Hello,

We mould electrical accessories. Site electricians and event crews keep asking us for a quick way to check red 16 A five-pin sockets before they connect a machine. Please design a hand-held socket tester. We expect to sell 20,000 a year, and it has to leave our works for under 30 euros.

It must tell a sound socket from one with a missing phase, neutral or earth, or with reversed rotation, and must never show a live earth contact as good. Many sockets face the floor or sit behind machines, so the user needs to turn the reading toward himself, at least 300 mm from the socket. After a year in a van it must work at once.

The supply is 380 to 415 V, 50 Hz, with up to 6 kA of fault current. Draw no more than 20 mA from a phase, and don't trip a 30 mA residual current device. A test takes a minute, but someone will leave it plugged in at 40 °C, and it must stay safe.

The part in the hand may measure 150 x 110 x 60 mm, not counting any cable or its entry. The whole tester may weigh 550 g. It will fall 1 m onto concrete. Nobody may reach a live part without a tool. The plug must be splashproof when pushed home (IP44); IP40 will do for the rest. Plugging and unplugging take up to 150 N. If there is a cable, it must hold against 80 N.

The socket follows IEC 60309-2, 3P+N+E, 6 h. The plug's shroud is 56.1 mm outside, 48.8 inside and 37 long. Four 5 mm pins and a 7 mm earth pin stand evenly on a 26.5 mm circle. The key beside earth is 6 wide and 3 high. Opposite the key, the socket's lid hooks on 87 mm behind the plug's mouth.

Our presses run one material at a time, and our assembly bench has hand tools but no welding gear.

Regards

The designer's answer:

## What the socket and the user demand

The socket fixes the plug's front end. Three demands shape the rest: a reading 300 mm away, mains inside something held in the hand, and 30 euros.

The load cases are 150 N along the plug both ways, 80 N on a cable, and a 1 m fall (at the 550 g limit, 0.55 kg x 9.81 m/s² x 1 m = 5.4 J).

## Getting the reading away from the socket

| Layout | Result |
|---|---|
| Plug built into the case | Even a 150 mm case standing straight out ends halfway to 300 mm, and it faces where the socket faces |
| Circuit and lamps inside the plug | Same fault, and little surface to shed the heat |
| Case on a flexible lead | Chosen |

The plug stands 129 - 37 = 92 mm out of the socket. With 258 mm of free cable, the case's cable sleeve reaches 350 mm, or about 320 mm when a 90° bend of 50 mm radius turns the reading toward the user. The cable is 5 x 1 mm² rubber, 8.8 mm across.

## Power and reading

A battery may be flat after a year, and a dark tester would then look like a dead socket. The socket therefore feeds the circuit.

Series capacitors would run cool, but could leave up to 415 x 1.414 = 587 V on the pins after unplugging. Resistors cost heat, 2 to 2.4 W, and hold no charge.

- **Phases:** 72 kΩ each. Even 415 V across one chain gives 5.8 mA. 36 kΩ would also stay under 20 mA, but with twice the heat.
- **Neutral and earth:** 94 kΩ each. At 240 V a sound earth carries at most 2.6 mA.
- **Fuses:** one in each of the five conductors, breaking 10 kA.

A display module with its driver would take more of the 30 euros than lamps do. Five 5 mm lamps beside a printed table give the answer: four red/green and one green for earth. Neutral or earth lights green only if it lies at the star point of the sound phases and carries a small test current. N and PE are only 7.3 mm apart, so each lamp stands in an opaque 5.7 mm tube.

## A case that survives the van

Two shells meet at a seam through the cable hole. Their plastic is about 95 cm³; in aluminium they would add 95 x (2.7 - 1.15) = 147 g and break the 550 g limit. PC-ABS V0 also insulates.

A soft grip moulded onto the shells needs a two-material press, or a second mould for each shell, loaded by hand. Instead, a separate 28 mm high band sits in the channel that the shells form, under a 0.8 mm shoulder on each. Corner guards stand 2.2 mm above the clear cover.

Over the band's pads the case is 132 x 96 mm, and it is 54 mm deep. Without welding gear, four screws close it. Their heads lie in wells no wider than 7.2 mm, where a 12 mm test finger cannot follow.

## Forces through the plug

- **Insertion:** the pins push on a carrier held by one 2.9 mm screw. Its 3 mm plate sees 150 N x 8.25 mm / (31.4 x 3²/6 mm³) = 26 MPa at the hub. The screw has 5 mm of full thread: 150 / (π x 2.9 x 5) = 3.3 MPa in the boss.
- **Withdrawal:** the pins' 9 mm barrels bear on the plug's floor.
- **Closing:** screws through the rim would work, but a bayonet needs none. Two lugs take a 22° twist, and a tongue then clicks 1.1 mm into a notch until a screwdriver lifts it. The lugs are 9.5 and 11 mm wide, so the body fits only one way round. A ramp takes 2.5 mm of each lug's width, so with 75 N at 1.07 mm the narrower one bends at 75 x 1.07 / (7 x 2.3²/6) = 13 MPa.

## Holding the cable at both ends

In the case, an arch presses the sheath from 8.8 to 7.4 mm on two saddle ribs, and a tooth between them presses it to 6.2 mm. In the plug, a nut with a 14° cone closes six toothed fingers to 6.6 mm. A pull draws them tighter. The earth core has the longest tail at both ends, so it comes under strain last.

## Materials and processes at 20,000 a year

This volume pays for steel moulds.

| Piece | Material | Process | What it asks of the shape |
|---|---|---|---|
| Front and rear shell | PC-ABS V0 | Injection moulding | Draft, cored bosses |
| Grip band | TPE | Injection moulding | Parting round the middle |
| Face cover | PC V0 | Injection moulding, polished tool | Even wall |
| Legend sheet | Polyester film | Die cutting | Webs between windows |
| Board | FR4 | Etched and soldered | Mains gaps |
| Bend relief | TPE | Injection moulding | Parting along the axis, core pin |
| Cable clamp | PA6-GF30 V0 | Injection moulding | Straight pull |
| Plug front, plug body | PA6 V0 | Injection moulding, two jaws | Lugs and slots open to the jaws; a polished core for the front's bore |
| Pin carrier | PA6 V0 | Injection moulding | Straight pull |
| Pins | Brass C360, nickel plated | Turning | One 9 mm barrel for both kinds |
| Gland nut | PA6-GF30 | Injection moulding | Unscrewing core |
| Gland collet | PA6 | Injection moulding | Slits along the pull |
| Plug gasket | Closed-cell EPDM foam | Die cutting | Flat ring |
| Gland seal | EPDM | Compression moulding | Parting at an end face |

Bought parts are the lamps, 2.5 mm lamp spacers, cable, electronic parts, five M3 x 6 terminal screws and eleven 2.9 mm thread-forming screws: nine 9.5 mm long and two 13 mm.

## Order of assembly

1. Solder the lamps on their spacers to the board.
2. Thread band, bend relief and the plug's rear parts on the cable, the nut slack. Solder the cores to the open board.
3. Glue cover and legend into the front shell. Lower it over board and band, screw in the board, then the clamp.
4. Close the rear shell with four screws.
5. Drop the pins into the plug front and screw on the carrier. Connect the cores.
6. Twist the plug shut, and tighten the gland nut last.

## Check against the brief

| Target | Verdict |
|---|---|
| 20,000 a year | Met by process: moulded, turned and die-cut pieces |
| Under 30 euros | Not costed; pieces, bought parts, moulds and labour have to be added up before release. Served by lamps instead of a display, common screws, one barrel size and a plug moulded in the customer's own works |
| Tells the faults apart, never passes a live earth | Missed for a broken neutral that balanced loads hold, for a neutral (a live conductor) wired to the earth contact, and for neutral and earth until their thresholds suit the 72 kΩ phase resistors; the rest to be tested on real boards |
| Reading 300 mm away | Met, 350 mm with the cable straight, about 320 mm with a 90° bend |
| Works after a year | Met, no battery |
| 380 to 415 V, 20 mA a phase | Current met, at most 5.8 mA; function over the range to be tested |
| No trip at 30 mA | Met, at most 2.6 mA through a sound earth |
| 6 kA fault | Met on the board by the 10 kA fuses; not shown for a short in the plug or cable, ahead of them. A 1 mm² core takes about (141 x 1)² = 20,000 A²s; if the socket's own breaker lets more through at 6 kA, the cores must be thicker or the fuses sit in the plug |
| Left in at 40 °C | Not shown: an estimated 40 + 100/2 = 90 °C is within the board's 130, but the lamps, the cable's rubber and the shells stand less; their temperatures have to be worked out and measured |
| 150 x 110 x 60 mm | Met, 132 x 96 x 54 |
| 550 g | Met, about 456 g |
| 1 m fall | To be tested |
| No live part within reach | Met: the latch and case screws need a tool. The gland nut opens by hand, and then only the terminals hold the cable in the plug; its click to be tested. But the terminals lie 100 - 56 = 44 mm inside the cable's 10 mm hole: a core still on its pin, at most 38 mm long, keeps the sheath in that hole, and once the cable is torn out, a 12 mm test finger cannot follow |
| IP44 plug, IP40 case | To be tested |
| 150 N on the plug | To be tested; 26 MPa in the carrier |
| 80 N on the cable | To be tested at both grips |
| Socket sizes | Pins, key, lid lug and the shroud's outside met: it runs straight to the flange, as a 57.1 mm collar at its root would be 1 mm too wide. The bore is 48.8 mm at its floor but 49.0 at the mouth, where 0.6° of draft would make it 49.6. Those 0.2 mm are a miss unless the standard's tolerance allows them, and the shroud is still to be tried in sockets |
| One-material presses, no welding | Met |

Weak spots:

- **Heat:** resistors make the tester safe to touch after unplugging, but warm. Left in, the board under 36 kΩ phase resistors would reach an estimated 90 to 140 °C, against 130 allowed. 72 kΩ halves their heat and leaves about 40 + 100/2 = 90 °C in a sound socket; a live neutral or earth adds up to 240²/94,000 = 0.6 W each. Measure this first. If lamps, cable or shells get too hot, the resistors must move away from them. The price of 72 kΩ is dimmer lamps and new thresholds for neutral and earth: how small a test current, and how far from the star point, may still light green has to be worked out.
- **Blind spots:** it cannot see swapped neutral and earth, earth loop impedance, or a broken neutral that balanced loads hold at the star point. 20 mA cannot shift such a neutral, so the legend asks for a second test with the other loads off. That doesn't reveal swapped neutral and earth. Will the buyer accept both gaps?
- **Gland seal:** the ring fills its seat before the nut's last millimetre, so the sheath must give way. The closing torque needs a test.

## Thresholds to work out, and a broken neutral it can miss

The model below shows the board without its circuit and the legend without its print, so it doesn't have the new thresholds. These, the cost, the heat, the breaker's let-through and the buyer's word on the blind spots hold up the release; the bore's tolerance must be checked before the plug front's mould is cut.

design.py (build123d, millimetres) builds the pieces and their assembly, and ends with product, the parts list, where each made piece names the folder of its shop programs. Its other words: joins: how the copies of a body hold; after: joints that move first; cables: drawn only; order: each copy with the way it comes from, and how far; show: about six seconds of the product at work; stands: false if it is held, hung or bolted down; along: threaded on before the wire is fixed; yearly: how many are made in a year; spec: the ratings, loads, sizes and flows of such a product; turn: leaves its place by turning; tools: tool points with their payload; harnesses: wires and cables with their ends, holds and runs, cut to length.

FILE: design.py
"""Three-phase socket tester on a 16 A five-pin CEE plug."""
from math import radians, tan

from build123d import *


DRAFT, PLAY, THROUGH = 1, 0.15, 150
PILOT_D, CLEAR_D, BOSS_D, HEAD_D, LONG_SCREW_L = 2.35, 3.2, 6, 5.5, 13  # for ST2.9 screws

# Case: x across, y toward the cable, z out of the face from the seam.
# Each outline is the face cover's, grown by a margin. Corners are x, y, radius.
FACE = [(0, 58.5, 85), (39, 48.5, 14), (31, -1, 90), (37, -37, 42), (27.5, -56.5, 4)]
WALL, RIB, RIB_H = 2.2, 1.4, 6
ROOM_MARGIN, LIP_MARGIN, SKIRT_MARGIN, LIP_H = 2.3, 3.55, 5.2, 2
SHOULDER_MARGIN, FLANK_MARGIN, FLANK = 6, 6.4, 17
FRONT_Z, RIM_R, RECESS_Z = 23, 2, 21
REAR_Z, REAR_R = 29, 5.5
CEILING_Z = RECESS_Z - WALL
GUARD_MARGIN, GUARD_Z, GUARD_R, GUARD_RAMP = 4.7, 25, 1.8, 6
GUARD_X, GUARD_YS = 18, (-33, 25)  # where the four corner guards begin
GRIP_Z, GRIP_MARGIN, GRIP_DRAFT, GRIP_R = 14, 9.8, 4, 2.5
PAD_Y, PAD_PITCH, PAD_COUNT, PAD_L, PAD_Z, PAD_H = -3, 19, 5, 15, 9, 1
COVER_T, COVER_EDGE = 1.8, 1.6
TAB_L, TAB_H, TAB_XS, TAB_YS = 9, 1.1, (-17, 0, 17), range(-35, 26, 20)
LEGEND_T, LEGEND_MARGIN, WINDOW_D = 0.25, -2.4, 6.5
LEGEND_Z = RECESS_Z + COVER_T - LEGEND_T
LAMPS = {"L1": (0, -27), "L2": (9.7, -36.5), "L3": (-9.7, -36.5), "N": (3.65, -49), "PE": (-3.65, -49)}
LED_PITCH, SPACER_H, TUBE_Z, TUBE_D, TUBE_BORE, TUBE_LEAD = 2.54, 2.5, 13.6, 8.4, 5.7, 0.4
CASE_SCREWS = [(-28, 43), (28, 43), (-23, -48), (23, -48)]
BOSS_Z, WELL_D, WELL_BORE = 4.4, 10.4, 7.2
BOARD = [(24.2, 45.4, 1), (24.2, 39.3, 1), (33, 39.3, 2), (31, -36, 2), (15, -41, 2), (11, -54, 2)]
BOARD_SCREWS = [(-28.5, 26), (28.5, 26), (-26.5, -31), (26.5, -31)]
LIVE = ("L1", "L2", "L3", "N")
WIRE_PADS = {"L1": (-20.4, 43.2), "L2": (6, 43.2), "L3": (20.4, 43.2), "N": (-13.2, 37.4), "PE": (13.2, 37.4)}
BOARD_Z, BOARD_T, LEAD_HOLE_D, WIRE_HOLE_D = 7.6, 1.6, 0.9, 1.75
LED_Z = BOARD_Z + BOARD_T + SPACER_H
CABLE_D = 8.8  # bought to within 0.3
CLAMP_X, CLAMP_Y, CLAMP_W, CLAMP_T, CLAMP_SQUEEZE, CLAMP_TOOTH = 11, 49.5, 8, 3.5, 1.4, 1.2
SADDLE_PITCH, BRACE_L = 3.8, 9
CLAMP_SCREWS = [(-CLAMP_X, CLAMP_Y), (CLAMP_X, CLAMP_Y)]
RELIEF_Y, RELIEF_L, RELIEF_D, RELIEF_TIP_D, RELIEF_FOOT = 55.5, 29.5, 16.2, 13.4, 10
NECK_D, NECK_Z, NECK_L, RELIEF_BORE, RELIEF_MOUTH = 12.5, 2, 3.4, CABLE_D - 0.4, CABLE_D + 0.6
GROOVE_D, GROOVE_W, GROOVE_Z, GROOVE_PITCH, GROOVE_COUNT = 11, 2, 17, 3.2, 3

# Plug: z from the mouth toward the cable, y toward the lid lug.
SHROUD_D, SHROUD_BORE, SHROUD_L = 56.1, 48.8, 37  # IEC 60309-2, 16 A, 3P+N+E, 6 h
PIN_CIRCLE, PIN_D, EARTH_D = 26.5, 5, 7  # IEC 60309-2
POLES = {net: -90 - 72 * k for k, net in enumerate(("PE", "L1", "L2", "L3", "N"))}
PIN_TIP_Z, EARTH_TIP_Z, TIP_ROUND, COLLAR_H = 1, 0.5, 0.25, 0.5
KEY_W, KEY_H, KEY_L = 6, 3, 11
FLANGE_D, FLANGE_Z, LOBE_D, LOBE_Y = 65, 40, 12, -30
PANEL_Z, PANEL_L, PANEL_W, PANEL_DEPTH, POINTER = 20.5, 19, 30, 0.25, (9, 27)
SPIGOT_D, SPIGOT_Z, BAYONET_H, BAYONET_RAMP, TWIST = 58, 46.7, 2, 2.5, 22
BAYONETS = [(0, 9.5), (180, 11)]  # angle and width; unequal, so that the body goes on only where it latches
LATCH_ANGLE, LATCH_W, LATCH_GRIP, TONGUE_YS, TONGUE_SLIT = 206, 4.5, 1.1, (-6, -28), 2
BODY_Z = FLANGE_Z + 0.2  # the gasket holds the body back against the bayonet lugs
GASKET_BORE, GASKET_T, GASKET_SQUEEZE, GASKET_LIP_T, GASKET_LIP_H = 52, 2, 0.7, 1.2, 3.4
LEDGE_Z = SPIGOT_Z + GASKET_T - GASKET_SQUEEZE
RIM_D, RIM_Z, LID_RELIEF_L = 66, 50, 7
SLOT_Z, SLOT_Y, SLOT_L = 44.4, -1, 21
LUG_Z, LUG_Y, LUG_W, LUG_TIP, LUG_SLOPE, LUG_FOOT = 87, 39, 6, 5, 26, 14
LUG_FRAME, LUG_WEB, LUG_HOLE, LUG_HOLE_D = 1.6, 2.2, (81.5, 23.5), 4
BARREL_D, BARREL_Z, BARREL_CHAMFER = 9, 56, 0.3
WIRE_BORE, WIRE_DEPTH, TERMINAL_Z, TERMINAL_L, FERRULE_T = 4, 9, 52, 6, 1.1
TERMINAL_X = TERMINAL_L + FERRULE_T - WIRE_BORE / 2  # the screw stands on the flattened ferrule, its head clear of the barrel
CARRIER_D, CARRIER_T, HUB_Z = 41, 3, 49
NUT_Z, NUT_BAND_Z, NUT_END_Z, NUT_D, NUT_RIB_D = 100, 110, 129, 48, 50.6
NUT_GRIP_ANGLE, NUT_GRIP_GAP, NUT_GROOVE_D, FLUTE_W, FLUTE_COUNT = 13, 17, 4.4, 3, 12
ARROW_L, ARROW_W, MARK_D, MARK_DEPTH, MARK_COUNT = 17, 4.5, 1.8, 0.15, 12
NUT_THREAD, THREAD_PITCH = 42, 2
COLLAR_Z, COLLAR_END_Z, SEAT_D, SEAT_END_Z, GLAND_WALL = 100.3, 113, 16, 120, 3
SEAL_Z, SEAL_L, SEAL_SQUEEZE = COLLAR_Z + GLAND_WALL, 7, 1
COLLET_Z, COLLET_END_Z = SEAL_Z + SEAL_L - SEAL_SQUEEZE, NUT_END_Z - GLAND_WALL
COLLET_BORE, COLLET_KEY_W, COLLET_KEY_Z = CABLE_D + 1.6, 3, 111
FINGER_Z, FINGER_COUNT, FINGER_SLIT = 113.3, 6, 1.4
CONE_D, CONE_ANGLE, DETENT, DETENT_W = 10.8, 14, 0.35, 1.2
TEETH = [(CABLE_D / 2 - 0.55, 121), (CABLE_D / 2 - 1.1, 124)]  # radius and z of each biting edge
BODY_ROOM = [(GASKET_BORE / 2 - GASKET_LIP_T, LEDGE_Z), (24.4, 52), (22.8, 60), (19.6, 68), (17.3, 77), (15.7, 86.5),
             (15, COLLAR_Z)]
BODY_FLARE = [(28.5, RIM_Z), (25, 60), (22.8, 66.5, 2), (21.6, 68, 2), (20.4, 75.5, 2), (19.3, 77, 2), (18.7, 85, 2),
              (17.7, 86.5, 2), (17.3, COLLAR_Z - 0.1)]  # with three finger ridges

CASE = Pos(0, 0, 66.3) * Rot(X=75)
PLUG = Pos(94.9, -132.8, 43.5) * Rot(Z=-3) * Rot(X=80.5) * Rot(Z=-3) * Rot(Y=180)
FLIP = Rot(Y=180)


def rounded(corners):
    """A polygon; a third number rounds that corner."""
    with BuildSketch() as sketch:
        Polygon(*[c[:2] for c in corners], align=None)
        for x, y, radius in (c for c in corners if len(c) == 3):
            fillet(sketch.vertices().sort_by_distance((x, y, 0))[0], radius)
    return sketch.sketch


def symmetric(half):
    """Corners of the right side, top to bottom, and their mirror images, anticlockwise."""
    return half[::-1] + [(-x, y, r) for x, y, r in half if x]


def outline(margin):
    with BuildSketch() as sketch:
        add(rounded(symmetric(FACE)))
        if margin:
            offset(amount=margin)
    return sketch.sketch


def slab(margin, z0, z1, draft=DRAFT, edge=0):
    """The case outline at z0, narrowing toward z1, where its edge may be rounded."""
    with BuildPart() as part:
        extrude(outline(margin), abs(z1 - z0), taper=draft)
        if edge:
            fillet(part.faces().sort_by(Axis.Z)[-1].edges(), edge)
    return Pos(Z=z0) * Rot(Y=180 * (z1 < z0)) * part.part


def post(d, z0, z1, draft=0.5):
    """A boss or cored hole, d across at z0 and narrowing toward z1."""
    length = abs(z1 - z0)
    return Solid.make_cone(d / 2, d / 2 - length * tan(radians(draft)), length, Plane((0, 0, z0), z_dir=(0, 0, z1 - z0)))


def rib(length, thickness, root, tip):
    """A rib along x that hangs from z = root."""
    with BuildPart() as part:
        with BuildSketch(Plane.YZ):
            with Locations((0, (root + tip) / 2)):
                Trapezoid(thickness, root - tip, 90 - DRAFT / 2, rotation=180)
        extrude(amount=length / 2, both=True)
    return part.part


def turned(*corners):
    """A round body about z from corners (radius, z)."""
    with BuildPart() as part:
        with BuildSketch(Plane.YZ):
            add(rounded(corners))
        revolve(axis=Axis.Z)
    return part.part


def ring(outer_d, inner_d, z0, z1):
    return turned((inner_d / 2, z0), (outer_d / 2, z0), (outer_d / 2, z1), (inner_d / 2, z1))


def shell(height, edge):
    """Half a case: a skirt inside the grip band, and a shoulder that traps the band."""
    with BuildPart() as part:
        add(slab(FLANK_MARGIN, GRIP_Z, height, FLANK, edge))
        add(slab(SHOULDER_MARGIN, GRIP_Z, height), mode=Mode.INTERSECT)
        add(slab(SKIRT_MARGIN, GRIP_Z, 0))
    return part.part


def cable_hole(d):
    return Solid.make_cylinder(d / 2, RELIEF_L, Plane((0, RELIEF_Y, 0), z_dir=(0, 1, 0)))


def cover_tabs(play):
    """They locate the cover; their pockets take the adhesive, and stay blind to keep the live board shut in."""
    with BuildPart() as part:
        with BuildSketch(Plane.XY.offset(RECESS_Z)):
            with Locations([(x, 0) for x in TAB_XS]):
                Rectangle(TAB_L + 2 * play, THROUGH)
            with Locations([(0, y) for y in TAB_YS]):
                Rectangle(THROUGH, TAB_L + 2 * play)
            add(outline(play), mode=Mode.INTERSECT)
            add(outline(-COVER_EDGE - play), mode=Mode.SUBTRACT)
        extrude(amount=-TAB_H - play)
    return part.part


def corner_guards():
    low, high = FRONT_Z - 0.6, GUARD_Z + 0.2
    with BuildPart() as part:
        add(slab(GUARD_MARGIN, CEILING_Z - 1, GUARD_Z, 7, GUARD_R))
        for plane, (a, b) in ((Plane.YZ, GUARD_YS), (Plane.XZ, (-GUARD_X, GUARD_X))):
            with BuildSketch(plane):
                Polygon((a - GUARD_RAMP, high), (a, low), (a + GUARD_RAMP, GRIP_Z), (b - GUARD_RAMP, GRIP_Z),
                        (b, low), (b + GUARD_RAMP, high), align=None)
            extrude(amount=THROUGH, both=True, mode=Mode.SUBTRACT)
        split(bisect_by=Plane.XY.offset(CEILING_Z + 0.2))
    return part.part


def make_front_shell():
    with BuildPart() as part:
        add(shell(FRONT_Z, RIM_R))
        add(slab(ROOM_MARGIN, 0, CEILING_Z, edge=1), mode=Mode.SUBTRACT)
        add(corner_guards())
        extrude(Pos(Z=RECESS_Z) * outline(PLAY), 1.2, mode=Mode.SUBTRACT)
        add(slab(PLAY + 0.78, GUARD_Z, RECESS_Z + 1, 15), mode=Mode.SUBTRACT)
        add(cover_tabs(PLAY), mode=Mode.SUBTRACT)
        with BuildSketch():  # locating lip
            add(outline(LIP_MARGIN))
            add(outline(ROOM_MARGIN), mode=Mode.SUBTRACT)
        extrude(amount=-LIP_H)
        add(cable_hole(NECK_D), mode=Mode.SUBTRACT)
        with Locations((0, RELIEF_Y, -LIP_H / 2)):
            Box(NECK_D, RELIEF_L, LIP_H, mode=Mode.SUBTRACT)
        with Locations((0, CLAMP_Y)), GridLocations(0, SADDLE_PITCH, 1, 2):  # saddle under the cable clamp
            add(rib(2 * CLAMP_X, RIB + 0.2, CEILING_Z, BOSS_Z))
        with Locations(CLAMP_SCREWS), Locations((0, BRACE_L / 2)):  # braces take the cable's pull to the wall
            add(rib(BRACE_L, RIB + 0.2, CEILING_Z, BOSS_Z), rotation=(0, 0, 90))
        for places, end in ((CASE_SCREWS + CLAMP_SCREWS, BOSS_Z), (BOARD_SCREWS, BOARD_Z + BOARD_T)):
            with Locations(places):
                add(post(BOSS_D + 0.2, CEILING_Z, end))
                add(post(PILOT_D, end, CEILING_Z), mode=Mode.SUBTRACT)
        with Locations(*LAMPS.values()):  # light baffles with a lead-in for the lamps
            add(post(TUBE_D, CEILING_Z, TUBE_Z))
            add(post(TUBE_BORE, TUBE_Z, RECESS_Z), mode=Mode.SUBTRACT)
            add(post(TUBE_BORE + 2 * TUBE_LEAD, TUBE_Z, TUBE_Z + 1, 30), mode=Mode.SUBTRACT)
    return part.part


def rear_room(more):
    return slab(ROOM_MARGIN + more, 0, REAR_Z - WALL + more, edge=REAR_R + 0.5 + more)


def make_rear_shell():
    floor = REAR_Z - WALL
    with BuildPart() as part:
        add(shell(REAR_Z, REAR_R))
        add(rear_room(0), mode=Mode.SUBTRACT)
        extrude(outline(LIP_MARGIN + PLAY), LIP_H + PLAY, mode=Mode.SUBTRACT)
        for x, y in CASE_SCREWS[1::2]:  # ribs between the screw wells
            add(Pos(Y=y) * rib(2 * x, RIB, floor, floor - RIB_H))
        with Locations(CASE_SCREWS):
            add(post(WELL_D, floor + 1, -BOSS_Z, DRAFT))
            add(post(WELL_BORE, REAR_Z, WALL - BOSS_Z, DRAFT), mode=Mode.SUBTRACT)
            Hole(CLEAR_D / 2)
        add(cable_hole(NECK_D), mode=Mode.SUBTRACT)
    return part.part


def grip_pads():
    with BuildPart() as part:
        with BuildSketch(Plane.YZ):
            with Locations((PAD_Y, 0)), GridLocations(PAD_PITCH, 0, PAD_COUNT, 1):
                add(rounded([(-PAD_L / 2, 0), (PAD_L / 2, 0), (PAD_L / 2 - 0.5, PAD_Z, 3), (0.5 - PAD_L / 2, PAD_Z, 3)]))
        extrude(amount=THROUGH)
        sides = part.faces().filter_by(lambda f: f.center().Z > 0 and abs(f.normal_at().X) < 0.5)
        add(slab(GRIP_MARGIN + PAD_H, 0, GRIP_Z, GRIP_DRAFT), mode=Mode.INTERSECT)
        rims = part.edges().filter_by(lambda e: e.bounding_box().min.X > PAD_H and min(f.distance_to(e @ 0.5) for f in sides) < 0.001)
        fillet(rims, 0.9 * PAD_H)
        mirror(about=Plane.YZ)
    return part.part


def make_grip_band():
    with BuildPart() as part:
        add(slab(GRIP_MARGIN, 0, GRIP_Z, GRIP_DRAFT, GRIP_R))
        add(grip_pads())
        add(slab(SKIRT_MARGIN, GRIP_Z, 0), mode=Mode.SUBTRACT)
        mirror(about=Plane.XY)
        add(cable_hole(RELIEF_D), mode=Mode.SUBTRACT)
    return part.part


def make_face_cover():
    with BuildPart() as part:
        add(slab(0, RECESS_Z, RECESS_Z + COVER_T, edge=0.8))
        add(slab(LEGEND_MARGIN + 0.3, RECESS_Z + COVER_T, LEGEND_Z), mode=Mode.SUBTRACT)
        add(cover_tabs(0))
    return part.part


def make_legend_sheet():
    with BuildPart() as part:
        with BuildSketch():
            add(outline(LEGEND_MARGIN))
            with Locations(*LAMPS.values()):
                Circle(WINDOW_D / 2, mode=Mode.SUBTRACT)
        extrude(amount=LEGEND_T)
    return part.part


def make_board():
    with BuildPart() as part:
        extrude(rounded(symmetric(BOARD)), BOARD_T)
        with Locations(BOARD_SCREWS):
            Hole(CLEAR_D / 2)
        with Locations(*LAMPS.values()), GridLocations(0, LED_PITCH, 1, 2):
            Hole(LEAD_HOLE_D / 2)
        with Locations(*WIRE_PADS.values()):
            Hole(WIRE_HOLE_D / 2)
    return part.part


def make_bend_relief():
    """The cable goes in at the wide end of the bore, and is tight in the tip."""
    with BuildPart() as part:
        add(turned((RELIEF_MOUTH / 2, 0), (RELIEF_D / 2, 0), (RELIEF_D / 2, RELIEF_FOOT),
                   (RELIEF_TIP_D / 2, RELIEF_L, 0.5), (RELIEF_BORE / 2, RELIEF_L), (RELIEF_BORE / 2, GROOVE_Z - 1)))
        add(ring(2 * RELIEF_D, NECK_D, NECK_Z, NECK_Z + NECK_L), mode=Mode.SUBTRACT)
        with Locations([(0, 0, GROOVE_Z + k * GROOVE_PITCH) for k in range(GROOVE_COUNT)]):
            add(ring(2 * RELIEF_D, GROOVE_D, 0, GROOVE_W), mode=Mode.SUBTRACT)
    return part.part


def clamp_arch(wall):
    """With the saddle it shuts the sheath in on four sides; its mouth is as wide as the cable."""
    gap, mouth = CABLE_D - CLAMP_SQUEEZE, CABLE_D / 2 + wall
    half, crown = gap / 2 + wall, gap + wall
    with BuildPart() as part:
        with BuildSketch(Plane.XZ):
            add(rounded([(mouth, 0), (half, crown, half - 0.4), (-half, crown, half - 0.4), (-mouth, 0)]))
        extrude(amount=CLAMP_W, both=True)
    return part.part


def make_cable_clamp():
    with BuildPart() as part:
        Box(4 * CLAMP_X, 2 * CLAMP_W, 2 * CLAMP_T)
        add(clamp_arch(CLAMP_T))
        add(clamp_arch(0), mode=Mode.SUBTRACT)
        add(rib(CABLE_D, RIB, CABLE_D, CABLE_D - CLAMP_SQUEEZE - CLAMP_TOOTH))  # bites between the saddle's two ribs
        with BuildSketch():
            SlotCenterToCenter(2 * CLAMP_X, CLAMP_W)
        extrude(amount=CABLE_D + CLAMP_T, taper=DRAFT, mode=Mode.INTERSECT)
        with GridLocations(2 * CLAMP_X, 0, 2, 1):
            Hole(CLEAR_D / 2)
    return part.part


def pole(net):
    """A pin's place in the plug, its x axis pointing outward."""
    return Rot(Z=POLES[net]) * Pos(X=PIN_CIRCLE / 2)


def pin_d(net):
    return EARTH_D if net == "PE" else PIN_D


def bayonet_lug(width):
    """Its ramp draws the body onto the gasket, and its end stops the turn with the lid lug opposite the key."""
    with BuildPart() as part:
        with BuildSketch(Plane.YZ):
            Polygon((SLOT_Y, SPIGOT_Z), (SLOT_Y - width, SPIGOT_Z), (SLOT_Y - width, SLOT_Z),
                    (SLOT_Y - BAYONET_RAMP, SLOT_Z), (SLOT_Y, SLOT_Z + GASKET_SQUEEZE), align=None)
        extrude(amount=RIM_D)
        add(ring(SPIGOT_D + 2 * BAYONET_H, SPIGOT_D - WALL, FLANGE_Z, RIM_Z), mode=Mode.INTERSECT)
    return part.part


def latch_tooth(width, play):
    """Seen along the plug's axis: square toward opening, sloped behind."""
    tip, root = SPIGOT_D / 2 - LATCH_GRIP - play, SPIGOT_D / 2 + 1
    return Rot(Z=LATCH_ANGLE) * rounded([(tip, play), (tip, 1.5 - width), (root, -width), (root, play)])


def make_plug_front():
    outer, inner, spigot = SHROUD_D / 2, SHROUD_BORE / 2, SPIGOT_D / 2
    with BuildPart() as part:
        add(turned((0, SHROUD_L), (inner, SHROUD_L, 0.5), (inner + 0.1, 0, 0.3), (outer, 0, 0.6), (outer, SHROUD_L),
                   (FLANGE_D / 2, SHROUD_L + 0.2, 1.5),
                   (FLANGE_D / 2, FLANGE_Z), (spigot, FLANGE_Z), (spigot, SPIGOT_Z), (spigot - 2.8, SPIGOT_Z),
                   (spigot - 3, FLANGE_Z), (0, FLANGE_Z)))
        with BuildSketch():  # key
            with Locations((0, -outer)):
                SlotOverall(2 * KEY_H, KEY_W, rotation=90)
            Circle(outer - 1, mode=Mode.SUBTRACT)
        extrude(amount=KEY_L)
        with BuildSketch(Plane.XY.offset(FLANGE_Z)):  # lobe
            with Locations((0, LOBE_Y)):
                Circle(LOBE_D / 2)
        extrude(amount=SHROUD_L + 0.3 - FLANGE_Z)
        for angle, width in BAYONETS:
            add(bayonet_lug(width), rotation=(0, 0, angle))
        notch = latch_tooth(2 * LATCH_W, 2 * PLAY)  # with room for a blade under the latch's tongue
        extrude(Pos(Z=FLANGE_Z) * notch, SLOT_Z + 2 * PLAY - FLANGE_Z, mode=Mode.SUBTRACT)
        with BuildPart(mode=Mode.SUBTRACT):  # sunk rating panel, and the pointer for closing the plug
            with BuildSketch(Plane.YZ):
                with Locations((0, PANEL_Z)):
                    RectangleRounded(PANEL_W, PANEL_L, 1.5)
            extrude(amount=SHROUD_D)
            with BuildSketch(Plane.XZ.offset(-SHROUD_D)):
                with Locations(POINTER):
                    RegularPolygon(3.3, 3, rotation=180)
            extrude(amount=SHROUD_D - inner)
            Cylinder(outer - PANEL_DEPTH, 2 * SHROUD_L, mode=Mode.SUBTRACT)
        for net in POLES:
            with Locations(pole(net)):
                add(post(pin_d(net) + 5, SHROUD_L, SHROUD_L - COLLAR_H, 30))
                add(post(pin_d(net) + 0.2, FLANGE_Z, SHROUD_L - 1), mode=Mode.SUBTRACT)
        add(post(BOSS_D + 0.5, FLANGE_Z, HUB_Z))  # boss for the carrier's screw
        add(post(PILOT_D, HUB_Z, FLANGE_Z), mode=Mode.SUBTRACT)
    return part.part


def lid_lug():
    """The socket's lid hooks behind this lug."""
    side = Plane((0, 0, 0), x_dir=(0, 0, 1), z_dir=(-1, 0, 0))
    toe = LUG_Z - LUG_TIP - (LUG_Y - LUG_FOOT) * tan(radians(LUG_SLOPE))
    shape = rounded([(toe, LUG_FOOT), (LUG_Z, LUG_FOOT), (LUG_Z, LUG_Y), (LUG_Z - LUG_TIP, LUG_Y)])
    with BuildPart() as part:
        extrude(shape, LUG_W / 2, taper=DRAFT)
        with BuildSketch(Plane.XY.offset(LUG_WEB / 2)):
            add(shape)
            offset(amount=-LUG_FRAME)
        extrude(amount=LUG_W, mode=Mode.SUBTRACT)
        mirror(about=Plane.XY)
        with Locations(LUG_HOLE):
            Hole(LUG_HOLE_D / 2)
    return side * part.part


def rim_slots():
    """Two windows for the bayonet lugs; a third slot and a slit free the latch's tongue."""
    tip, root = TONGUE_YS
    with BuildPart() as part:
        with BuildSketch(Plane.XY.offset(SLOT_Z)):
            with PolarLocations(0, 2), Locations((0, SLOT_Y)):
                Rectangle(RIM_D, SLOT_L, align=(Align.MIN, Align.MAX))
            with Locations((0, tip)):
                Rectangle(RIM_D, tip - root, align=Align.MAX)
        extrude(amount=LEDGE_Z - SLOT_Z)
        with Locations((0, tip, SLOT_Z)):
            Box(RIM_D, TONGUE_SLIT, SLOT_Z - BODY_Z, align=Align.MAX)
        Cylinder(SPIGOT_D / 2 - LATCH_GRIP - PLAY, THROUGH, mode=Mode.SUBTRACT)
    return part.part


def make_plug_body():
    """Pushed on and twisted to its stop, where the latch clicks in; only a screwdriver in the slit lifts it out."""
    rim, bore, lip, collar, seat = RIM_D / 2, SPIGOT_D / 2 + PLAY, GASKET_BORE / 2, NUT_THREAD / 2, SEAT_D / 2
    with BuildPart() as part:
        add(turned((0, BODY_Z), (rim, BODY_Z), (rim, RIM_Z - 0.2, 0.8), *BODY_FLARE, (collar, COLLAR_Z), (collar, COLLAR_END_Z),
                   (collar - 2.8, COLLAR_END_Z), (collar - 3, SEAL_Z), (seat + WALL, SEAL_Z), (seat + WALL - 0.3, SEAT_END_Z),
                   (seat + 0.2, SEAT_END_Z), (seat, SEAL_Z), (0, SEAL_Z)))
        add(lid_lug())
        add(turned((0, BODY_Z), (bore + 0.05, BODY_Z), (bore - 0.05, LEDGE_Z), *BODY_ROOM, (0, COLLAR_Z)), mode=Mode.SUBTRACT)
        add(turned((lip, LEDGE_Z), (lip - GASKET_LIP_T, LEDGE_Z), (lip - GASKET_LIP_T + 0.1, LEDGE_Z - GASKET_LIP_H),
                   (lip - 0.1, LEDGE_Z - GASKET_LIP_H)))  # the gasket's groove lies between this lip and the rim
        Hole(CABLE_D / 2 + 0.6)
        add(rim_slots(), mode=Mode.SUBTRACT)
        with BuildSketch(Plane.XY.offset(BODY_Z)):  # ways in for the bayonet lugs
            for angle, width in BAYONETS:
                with Locations(Rot(Z=angle - TWIST) * Pos(bore, SLOT_Y - width / 2)):
                    Rectangle(3 * BAYONET_H, width + 4 * PLAY)
            Circle(bore + BAYONET_H + PLAY, mode=Mode.INTERSECT)
        extrude(amount=SLOT_Z - BODY_Z, taper=DRAFT, mode=Mode.SUBTRACT)
        with BuildPart():  # the tongue's tooth, with a lead-in
            extrude(Pos(Z=BODY_Z) * latch_tooth(LATCH_W, 0), SLOT_Z - BODY_Z)
            add(post(2 * bore + 0.4, BODY_Z, SLOT_Z, 35), mode=Mode.SUBTRACT)
        add(rib(SEAT_D + 3 * WALL, COLLET_KEY_W + 3 * PLAY, SEAT_END_Z, SEAL_Z + SEAL_L), mode=Mode.SUBTRACT)  # keyways
        with BuildSketch(Plane.XY.offset(FLANGE_Z)):  # relief under the socket's lid
            with Locations((0, rim)):
                Rectangle(RIM_D, 4)
            Circle(rim - 0.4, mode=Mode.SUBTRACT)
        extrude(amount=LID_RELIEF_L, mode=Mode.SUBTRACT)
    return part.part


def make_pin_carrier():
    back = BARREL_Z + CARRIER_T
    with BuildPart() as sleeve:  # a barrier, slotted for the terminal screw
        add(post(BARREL_D + 4, BARREL_Z, FLANGE_Z + PLAY))
        add(post(BARREL_D + 0.5, FLANGE_Z, BARREL_Z), mode=Mode.SUBTRACT)
        with BuildSketch(Plane.YZ):
            with Locations((0, (FLANGE_Z + BARREL_Z) / 2)):
                Trapezoid(HEAD_D + 1, BARREL_Z - FLANGE_Z, 90 - DRAFT)
        extrude(amount=BARREL_D, mode=Mode.SUBTRACT)
    with BuildPart() as part:
        add(post(CARRIER_D, BARREL_Z, back, DRAFT))
        with Locations([pole(net) for net in POLES]):
            add(sleeve.part)
            add(post(WIRE_BORE + 1.8, back, BARREL_Z, 10), mode=Mode.SUBTRACT)
        add(post(HEAD_D + 4.5, BARREL_Z, HUB_Z, DRAFT))
        add(post(HEAD_D + 1, back, HUB_Z + WALL, DRAFT), mode=Mode.SUBTRACT)
        add(post(CLEAR_D, HUB_Z + WALL, HUB_Z), mode=Mode.SUBTRACT)
    return part.part


def contact(d, tip_z):
    """A pin with its screw terminal."""
    with BuildPart() as part:
        add(turned((0, tip_z), (d / 2, tip_z, TIP_ROUND * d), (d / 2, FLANGE_Z), (BARREL_D / 2, FLANGE_Z), (BARREL_D / 2, BARREL_Z),
                   (WIRE_BORE / 2, BARREL_Z), (WIRE_BORE / 2, BARREL_Z - WIRE_DEPTH), (0, BARREL_Z - WIRE_DEPTH - 0.3 * WIRE_BORE)))
        chamfer(part.edges().filter_by(GeomType.CIRCLE).group_by(SortBy.RADIUS)[-1], BARREL_CHAMFER)
        with BuildSketch(Plane.YZ):
            with Locations((0, TERMINAL_Z)):
                Circle(1.5)  # M3
        extrude(amount=BARREL_D, mode=Mode.SUBTRACT)
    return part.part


def make_phase_pin():
    return contact(PIN_D, PIN_TIP_Z)


def make_earth_pin():
    return contact(EARTH_D, EARTH_TIP_Z)


def nut_grips():
    """Two raised finger grips, each with three grooves and a sunk double arrow."""
    with BuildPart() as part:
        add(post(NUT_RIB_D, NUT_Z, NUT_BAND_Z, DRAFT))
        with BuildSketch(Plane.YZ):
            with Locations((0, (NUT_Z + NUT_BAND_Z) / 2)), PolarLocations(0, 2, 90):
                Trapezoid(ARROW_W, ARROW_L, 84, align=(Align.CENTER, Align.MIN))
        extrude(amount=NUT_D, both=True, mode=Mode.SUBTRACT)
        add(post(NUT_RIB_D - 2 * MARK_DEPTH, NUT_Z, NUT_BAND_Z, DRAFT))
        add(post(NUT_D - 1, NUT_Z, NUT_BAND_Z), mode=Mode.SUBTRACT)
        with BuildSketch(Plane.XZ):
            with Locations((0, (NUT_Z + NUT_BAND_Z) / 2)):
                Trapezoid(NUT_GRIP_GAP, NUT_BAND_Z - NUT_Z, 90 - DRAFT, rotation=180)
        extrude(amount=NUT_D, both=True, mode=Mode.SUBTRACT)
        with PolarLocations((NUT_D + NUT_GROOVE_D) / 2, 6):
            add(post(NUT_GROOVE_D, NUT_BAND_Z, NUT_Z, DRAFT), mode=Mode.SUBTRACT)
    return part.part


def cone(z, less=0):
    """A corner (radius, z) on the cone in which the nut closes the collet."""
    return CONE_D / 2 + (COLLET_END_Z - z) * tan(radians(CONE_ANGLE)) - less, z


def make_gland_nut():
    """It is tightened until its boss stands on the end of the seal's seat."""
    outer, bore, boss = NUT_D / 2, NUT_THREAD / 2, SEAT_D / 2 + 1.6
    with BuildPart() as part:
        add(turned((bore + 0.5, NUT_Z), (outer, NUT_Z), (outer - 0.2, NUT_BAND_Z), (outer - 0.9, 116, 20),
                   (outer - 3.5, NUT_END_Z, 2), (CONE_D / 2 + 0.6, NUT_END_Z), cone(COLLET_END_Z + 1), cone(SEAT_END_Z),
                   (boss - 0.1, SEAT_END_Z), (boss, COLLET_END_Z), (bore - 2.4, COLLET_END_Z, 1),
                   (bore, COLLAR_END_Z + 2), (bore, NUT_Z + 1)))
        start, end = (Vector(r, 0, z) for r, z in (cone(SEAT_END_Z), cone(COLLET_END_Z + 1)))
        with BuildSketch(Plane(start)):  # ridges click into the collet's slits, so that the nut stays set
            Polygon((-DETENT, 0), (0, -DETENT_W / 2), (DETENT, 0), (0, DETENT_W / 2))
        detent = extrude(amount=(end - start).length, dir=end - start, mode=Mode.PRIVATE)
        with PolarLocations(0, FINGER_COUNT, 90):
            add(detent)
        add(nut_grips(), rotation=(0, 0, NUT_GRIP_ANGLE))
        with Locations((0, 0, NUT_Z)), PolarLocations((outer + bore + 0.5) / 2, MARK_COUNT):  # ejector seats
            Cylinder(MARK_D / 2, 2 * MARK_DEPTH, mode=Mode.SUBTRACT)
        with BuildSketch(Plane.XZ):  # flutes
            Polygon((outer, NUT_BAND_Z + 3), (outer, NUT_END_Z), (outer - 4.1, NUT_END_Z), (outer - 1.9, 119), align=None)
        flute = extrude(amount=FLUTE_W / 2, both=True, mode=Mode.PRIVATE)
        with PolarLocations(0, FLUTE_COUNT):
            add(flute, mode=Mode.SUBTRACT)
    return part.part


def make_plug_gasket():  # at its free thickness
    with BuildPart() as part:
        add(ring(SPIGOT_D, GASKET_BORE, 0, GASKET_T))
    return part.part


def make_gland_seal():  # at its free length; the nut sets its squeeze
    with BuildPart() as part:
        add(ring(SEAT_D, CABLE_D - 0.2, SEAL_Z, SEAL_Z + SEAL_L))
    return part.part


def make_gland_collet():
    """The cord grip: a keyed ring that presses the seal, and toothed fingers that a pull draws tighter into the nut's cone."""
    outer, inner = SEAT_D / 2 - PLAY, COLLET_BORE / 2
    (r1, z1), (r2, z2) = TEETH
    with BuildPart() as part:
        add(turned((inner + 0.15, COLLET_Z), (outer, COLLET_Z), (outer + 0.05, FINGER_Z), (cone(z1)[0] + 0.4, FINGER_Z),
                   cone(z1), cone(COLLET_END_Z), (CABLE_D / 2, COLLET_END_Z), (r2, z2 + 0.5), (r2, z2),
                   (r1 - 0.05, z2), (r1, z1), (inner, z1), (inner + 0.1, FINGER_Z)))
        with BuildSketch(Plane.XY.offset(COLLET_KEY_Z)):
            Rectangle(SEAT_D + 2 * WALL - 0.6, COLLET_KEY_W)
            Circle(outer - 1, mode=Mode.SUBTRACT)
        extrude(amount=FINGER_Z - COLLET_KEY_Z)
        with PolarLocations(0, FINGER_COUNT // 2, 90):
            add(rib(SEAT_D, FINGER_SLIT, COLLET_END_Z, FINGER_Z), mode=Mode.SUBTRACT)
    return part.part


def pan_screw(d, length, head_d, point_d, point_l):
    with BuildPart() as part:
        add(turned((0, -length), (point_d / 2, -length), (d / 2, point_l - length), (d / 2, 0), (head_d / 2, 0),
                   (head_d / 2, 2.4, 1.2), (0, 2.4)))
        with Locations((0, 0, 2.4)), PolarLocations(0, 2, angular_range=180):
            Box(3, 0.7, 2.6, mode=Mode.SUBTRACT)
    return part.part


def make_screw():
    return pan_screw(2.9, 9.5, HEAD_D, 0.6, 2.3)


def make_long_screw():
    return pan_screw(2.9, LONG_SCREW_L, HEAD_D, 0.6, 2.3)


def make_terminal_screw():
    return pan_screw(3, TERMINAL_L, 5.6, 2.3, 0.35)


def make_led():
    with BuildPart() as part:
        add(turned((0, 0), (2.9, 0), (2.9, 1), (2.5, 1), (2.5, 8.6, 2.4), (0, 8.6)))
        with Locations((0, 0, -2.5)), GridLocations(0, LED_PITCH, 1, 2):
            Box(0.5, 0.5, 5)
    return part.part


def make_led_spacer():
    with BuildPart() as part:
        add(ring(5, 3.3, 0, SPACER_H))
    return part.part


if __name__ == "__main__":
    screw, long_screw, terminal_screw = make_screw(), make_long_screw(), make_terminal_screw()
    led, spacer, pin = make_led(), make_led_spacer(), make_phase_pin()
    assembly = Compound(children=[
        CASE * make_front_shell(),  # Front shell-1
        CASE * FLIP * make_rear_shell(),  # Rear shell-1
        CASE * make_grip_band(),  # Grip band-1
        CASE * make_face_cover(),  # Face cover-1
        CASE * Pos(Z=LEGEND_Z) * make_legend_sheet(),  # Legend sheet-1
        CASE * Pos(Z=BOARD_Z) * make_board(),  # Board-1
        *[CASE * Pos(x, y, BOARD_Z + BOARD_T) * spacer for x, y in LAMPS.values()],  # LED spacer
        *[CASE * Pos(*LAMPS[net], LED_Z) * led for net in LIVE],  # Two-colour LED
        CASE * Pos(*LAMPS["PE"], LED_Z) * led,  # Green LED-1
        CASE * Pos(Y=RELIEF_Y) * Rot(X=-90) * make_bend_relief(),  # Bend relief-1
        CASE * Pos(0, CLAMP_Y, BOSS_Z) * FLIP * make_cable_clamp(),  # Cable clamp-1
        *[CASE * Pos(x, y, BOARD_Z) * FLIP * screw for x, y in BOARD_SCREWS],  # Board screw
        *[CASE * Pos(x, y, BOSS_Z - CLAMP_T) * FLIP * long_screw for x, y in CLAMP_SCREWS],  # Clamp screw
        *[CASE * Pos(x, y, BOSS_Z - WALL) * FLIP * screw for x, y in CASE_SCREWS],  # Case screw
        PLUG * make_plug_front(),  # Plug front-1
        *[PLUG * pole(net) * pin for net in LIVE],  # Phase pin
        PLUG * pole("PE") * make_earth_pin(),  # Earth pin-1
        *[PLUG * pole(net) * Pos(TERMINAL_X, 0, TERMINAL_Z) * Rot(Y=90) * terminal_screw for net in POLES],  # Terminal screw
        PLUG * make_pin_carrier(),  # Pin carrier-1
        PLUG * Pos(Z=HUB_Z + WALL) * screw,  # Carrier screw-1
        PLUG * Pos(Z=SPIGOT_Z) * make_plug_gasket(),  # Plug gasket-1
        PLUG * make_plug_body(),  # Plug body-1
        PLUG * make_gland_seal(),  # Gland seal-1
        PLUG * make_gland_collet(),  # Gland collet-1
        PLUG * make_gland_nut(),  # Gland nut-1
    ])


def at(frame, x, y, z):
    return list((frame * Pos(x, y, z)).position)


def way(frame, x, y, z):
    return list((frame * Pos(x, y, z)).position - frame.position)


def copies(name, count):
    return [f"{name}-{k + 1}" for k in range(count)]


def made(name, material, finish, **more):
    return {name: {"folder": name.lower().replace(" ", "_"), "material": material, "finish": finish, **more}}


def thread(male, d, z0, z1):
    return {"male": male, "d": d, "pitch": THREAD_PITCH, "from": [0, 0, z0], "to": [0, 0, z1]}


FRONT, BACK, UP = way(CASE, 0, 0, 1), way(CASE, 0, 0, -1), way(CASE, 0, 1, 0)
FORE, AFT = way(PLUG, 0, 0, -1), way(PLUG, 0, 0, 1)
PINS = dict(zip(LIVE, copies("Phase pin", 4)), PE="Earth pin-1")
LEDS = copies("Two-colour LED", 4) + ["Green LED-1"]
CORES = {"L1": "brown", "L2": "black", "L3": "grey", "N": "blue", "PE": "green-yellow"}
CASE_TAILS = {"L1": 75, "L2": 72, "L3": 75, "N": 68, "PE": 84}
PLUG_TAILS = {"L1": 32, "L2": 32, "L3": 32, "N": 32, "PE": 38}
SHEATH_Y, SHEATH_Z, AMPS = 21, 84, 0.0035
EXIT_Y, GLAND_Z = RELIEF_Y + RELIEF_L - 8, TEETH[0][1] + 1
SHEATH_L, LOOP_L = 30, 273
LOOP = [[10, 24, 165], [36, 23, 173], [64, 24, 168], [84, 28, 150], [91, 36, 119], [84, 47, 79], [86, 45, 43], [99, 20, 20]]

product = {
    "name": "Three-phase CEE socket tester",
    "yearly": 20000,
    "pieces": {
        **made("Front shell", "PC-ABS V0", "#45444c plastic"),
        **made("Rear shell", "PC-ABS V0", "#45444c plastic"),
        **made("Grip band", "TPE", "#c4c5c1 plastic"),
        **made("Face cover", "PC V0", "clear"),
        **made("Legend sheet", "polyester film", "#e8e9ec plastic"),
        **made("Board", "FR4", "green plastic"),
        **made("Bend relief", "TPE", "#3c3a3c plastic"),
        **made("Cable clamp", "PA6-GF30 V0", "white plastic"),
        **made("Plug front", "PA6 V0", "#cf2a2e plastic"),
        **made("Plug body", "PA6 V0", "#9b9fa5 plastic", threads=[thread(True, NUT_THREAD, COLLAR_Z, COLLAR_END_Z)]),
        **made("Pin carrier", "PA6 V0", "white plastic"),
        **made("Phase pin", "brass C360", "nickel"),
        **made("Earth pin", "brass C360", "nickel"),
        **made("Gland nut", "PA6-GF30", "#9b9fa5 plastic", threads=[thread(False, NUT_THREAD, NUT_Z + 1, COLLAR_END_Z + 2)]),
        **made("Plug gasket", "foam", "black rubber"),  # self-adhesive closed-cell EPDM
        **made("Gland seal", "rubber EPDM", "black rubber"),
        **made("Gland collet", "PA6", "#9b9fa5 plastic"),
        "Two-colour LED": {"bought": "LED 5 mm red/green, two leads, diffused, 50 mcd at 1 mA", "finish": "#77757c plastic", "grams": 0.3},
        "Green LED": {"bought": "LED 5 mm green, diffused, 50 mcd at 1 mA", "finish": "#77757c plastic", "grams": 0.3},
        "LED spacer": {"bought": f"LED spacer 5 x {SPACER_H}, nylon", "material": "PA6", "finish": "black plastic", "grams": 0.03},
        **{f"{use} screw": {"bought": "TAPPING 2.9x9.5"} for use in ("Board", "Case", "Carrier")},
        "Clamp screw": {"bought": f"TAPPING 2.9x{LONG_SCREW_L}"},
        "Terminal screw": {"bought": f"ISO7045 M3x{TERMINAL_L}"},
    },
    "joins": [["Face cover-1", "Front shell-1", "glue"], ["Legend sheet-1", "Face cover-1", "glue"],
              ["Plug gasket-1", "Plug body-1", "glue"], ["Plug body-1", "Plug front-1", "snap"],
              *[[lamp, "Board-1", "solder"] for lamp in LEDS]],
    "harnesses": [{
        "name": "Mains lead", "after": "@hood",
        "ends": {
            "case": {"by": "strip", "at": at(CASE, 0, SHEATH_Y, -8), "along": way(CASE * Rot(X=30), 0, 1, 0)},
            "plug": {"by": "strip", "at": at(PLUG, 0, 0, SHEATH_Z), "along": AFT},
            **{f"pad{net}": {"board": "Board-1", "ref": f"J{k}", "out": BACK} for k, net in enumerate(WIRE_PADS, 1)},
            **{f"pin{net}": {"on": copy, "by": "ferrule", "at": at(PLUG * pole(net), 0, 0, BARREL_Z), "out": AFT,
                             "after": "Carrier screw-1"} for net, copy in PINS.items()}},
        "holds": {"clamp": {"by": "Cable clamp-1", "at": at(CASE, 0, CLAMP_Y, CLAMP_TOOTH), "along": UP, "after": "Cable clamp-1"},
                  "relief": {"by": "Bend relief-1", "at": at(CASE, 0, EXIT_Y, 0), "along": UP},
                  "gland": {"by": "Gland collet-1", "at": at(PLUG, 0, 0, GLAND_Z), "along": AFT, "after": "@insert"}},
        "runs": [["case", SHEATH_L, "clamp", EXIT_Y - CLAMP_Y, "relief", LOOP_L, *LOOP,
                  at(PLUG, 0, 0, NUT_END_Z), "gland", GLAND_Z - SHEATH_Z, "plug"],
                 *[["case", CASE_TAILS[net], at(CASE, 0.4 * x, SHEATH_Y - 11, -7), at(CASE, x, SHEATH_Y, -14), f"pad{net}"]
                   for net, (x, y) in WIRE_PADS.items()],
                 *[["plug", PLUG_TAILS[net], f"pin{net}"] for net in PINS]],
        "cables": [{"kind": "5x1 rubber cable", "d": CABLE_D, "from": "case", "to": "plug",
                    "cores": [[net, str(k), str(k), colour, AMPS] for k, (net, colour) in enumerate(CORES.items(), 1)]}],
        "wires": [[net, f"{strip}.{k}", f"{end}{net}.1", f"1 mm2 {colour}", AMPS]
                  for strip, end in (("case", "pad"), ("plug", "pin")) for k, (net, colour) in enumerate(CORES.items(), 1)]}],
    "order": [
        {"put": ["Board-1"]},
        {"put": copies("LED spacer", 5), "from": FRONT, "travel": 15},
        {"put": LEDS, "from": FRONT, "travel": 15},
        # Grip and hood, its nut still slack, are threaded on the lead, which is then soldered to the open board
        {"group": "grip", "steps": [{"put": ["Grip band-1"]}, {"put": ["Bend relief-1"], "from": UP, "travel": 20}]},
        {"put": ["@grip"], "from": BACK, "travel": 40},
        {"group": "hood", "steps": [
            {"put": ["Plug body-1"]},
            {"put": ["Plug gasket-1"], "from": FORE, "travel": 15},
            {"put": ["Gland seal-1"], "from": AFT, "travel": 22},
            {"put": ["Gland collet-1"], "from": AFT, "travel": 15},
            {"put": ["Gland nut-1"], "from": AFT, "travel": 30}]},
        {"put": ["@hood"], "from": FORE, "travel": 40},
        {"group": "face", "steps": [
            {"put": ["Front shell-1"]},
            {"put": ["Face cover-1"], "from": FRONT, "travel": 15},
            {"put": ["Legend sheet-1"], "from": FRONT, "travel": 15}]},
        {"put": ["@face"], "from": FRONT, "travel": 40},
        {"put": copies("Board screw", 4), "from": BACK, "travel": 30},
        {"put": ["Cable clamp-1"], "from": BACK, "travel": 30},
        {"put": copies("Clamp screw", 2), "from": BACK, "travel": 30},
        {"put": ["Rear shell-1"], "from": BACK, "travel": 40},
        {"put": copies("Case screw", 4), "from": BACK, "travel": 50},
        {"group": "insert", "steps": [
            {"put": ["Plug front-1"]},
            {"put": list(PINS.values()), "from": AFT, "travel": 55},
            *[{"put": [f"Terminal screw-{k}"], "from": way(PLUG * pole(net), 1, 0, 0), "travel": 25} for k, net in enumerate(POLES, 1)],
            {"put": ["Pin carrier-1"], "from": AFT, "travel": 25},
            {"put": ["Carrier screw-1"], "from": AFT, "travel": 25}]},
        # The cores are connected with the hood slid back; the plug is twisted shut, and the nut is tightened last
        {"put": ["@insert"], "from": FORE, "travel": 40, "turn": {"at": at(PLUG, 0, 0, 0), "axis": FORE, "angle": TWIST}}],
    "show": [{"light": False, "seconds": 1}, {"light": True, "seconds": 3},
             *[{"light": on, "seconds": 0.5} for on in (False, True, False, True)]],
    "stands": False,
    # IP40 is the case's. The fuse in each of the five conductors breaks 10 kA
    "spec": {"volts": 415, "hz": 50, "amps": 0.02, "ka": 6, "watts": 2.4, "watts_lost": 2.4, "ip": 40, "grams": 456,
             "mates": [["Plug front-1", "CEE 16 5 plug", at(PLUG, 0, 0, SHROUD_L), FORE]],
             "swap": {"pull": AFT, "grip": "Plug body-1", "live": True, "tools": False},
             "loads": [{"on": "Plug body-1", "newtons": 150, "way": AFT}, {"on": "Pin carrier-1", "newtons": 150, "way": AFT},
                       {"on": "Cable clamp-1", "newtons": 80, "way": UP},
                       {"on": "Gland collet-1", "newtons": 80, "way": AFT, "at": at(PLUG, 0, 0, GLAND_Z)}]},
}
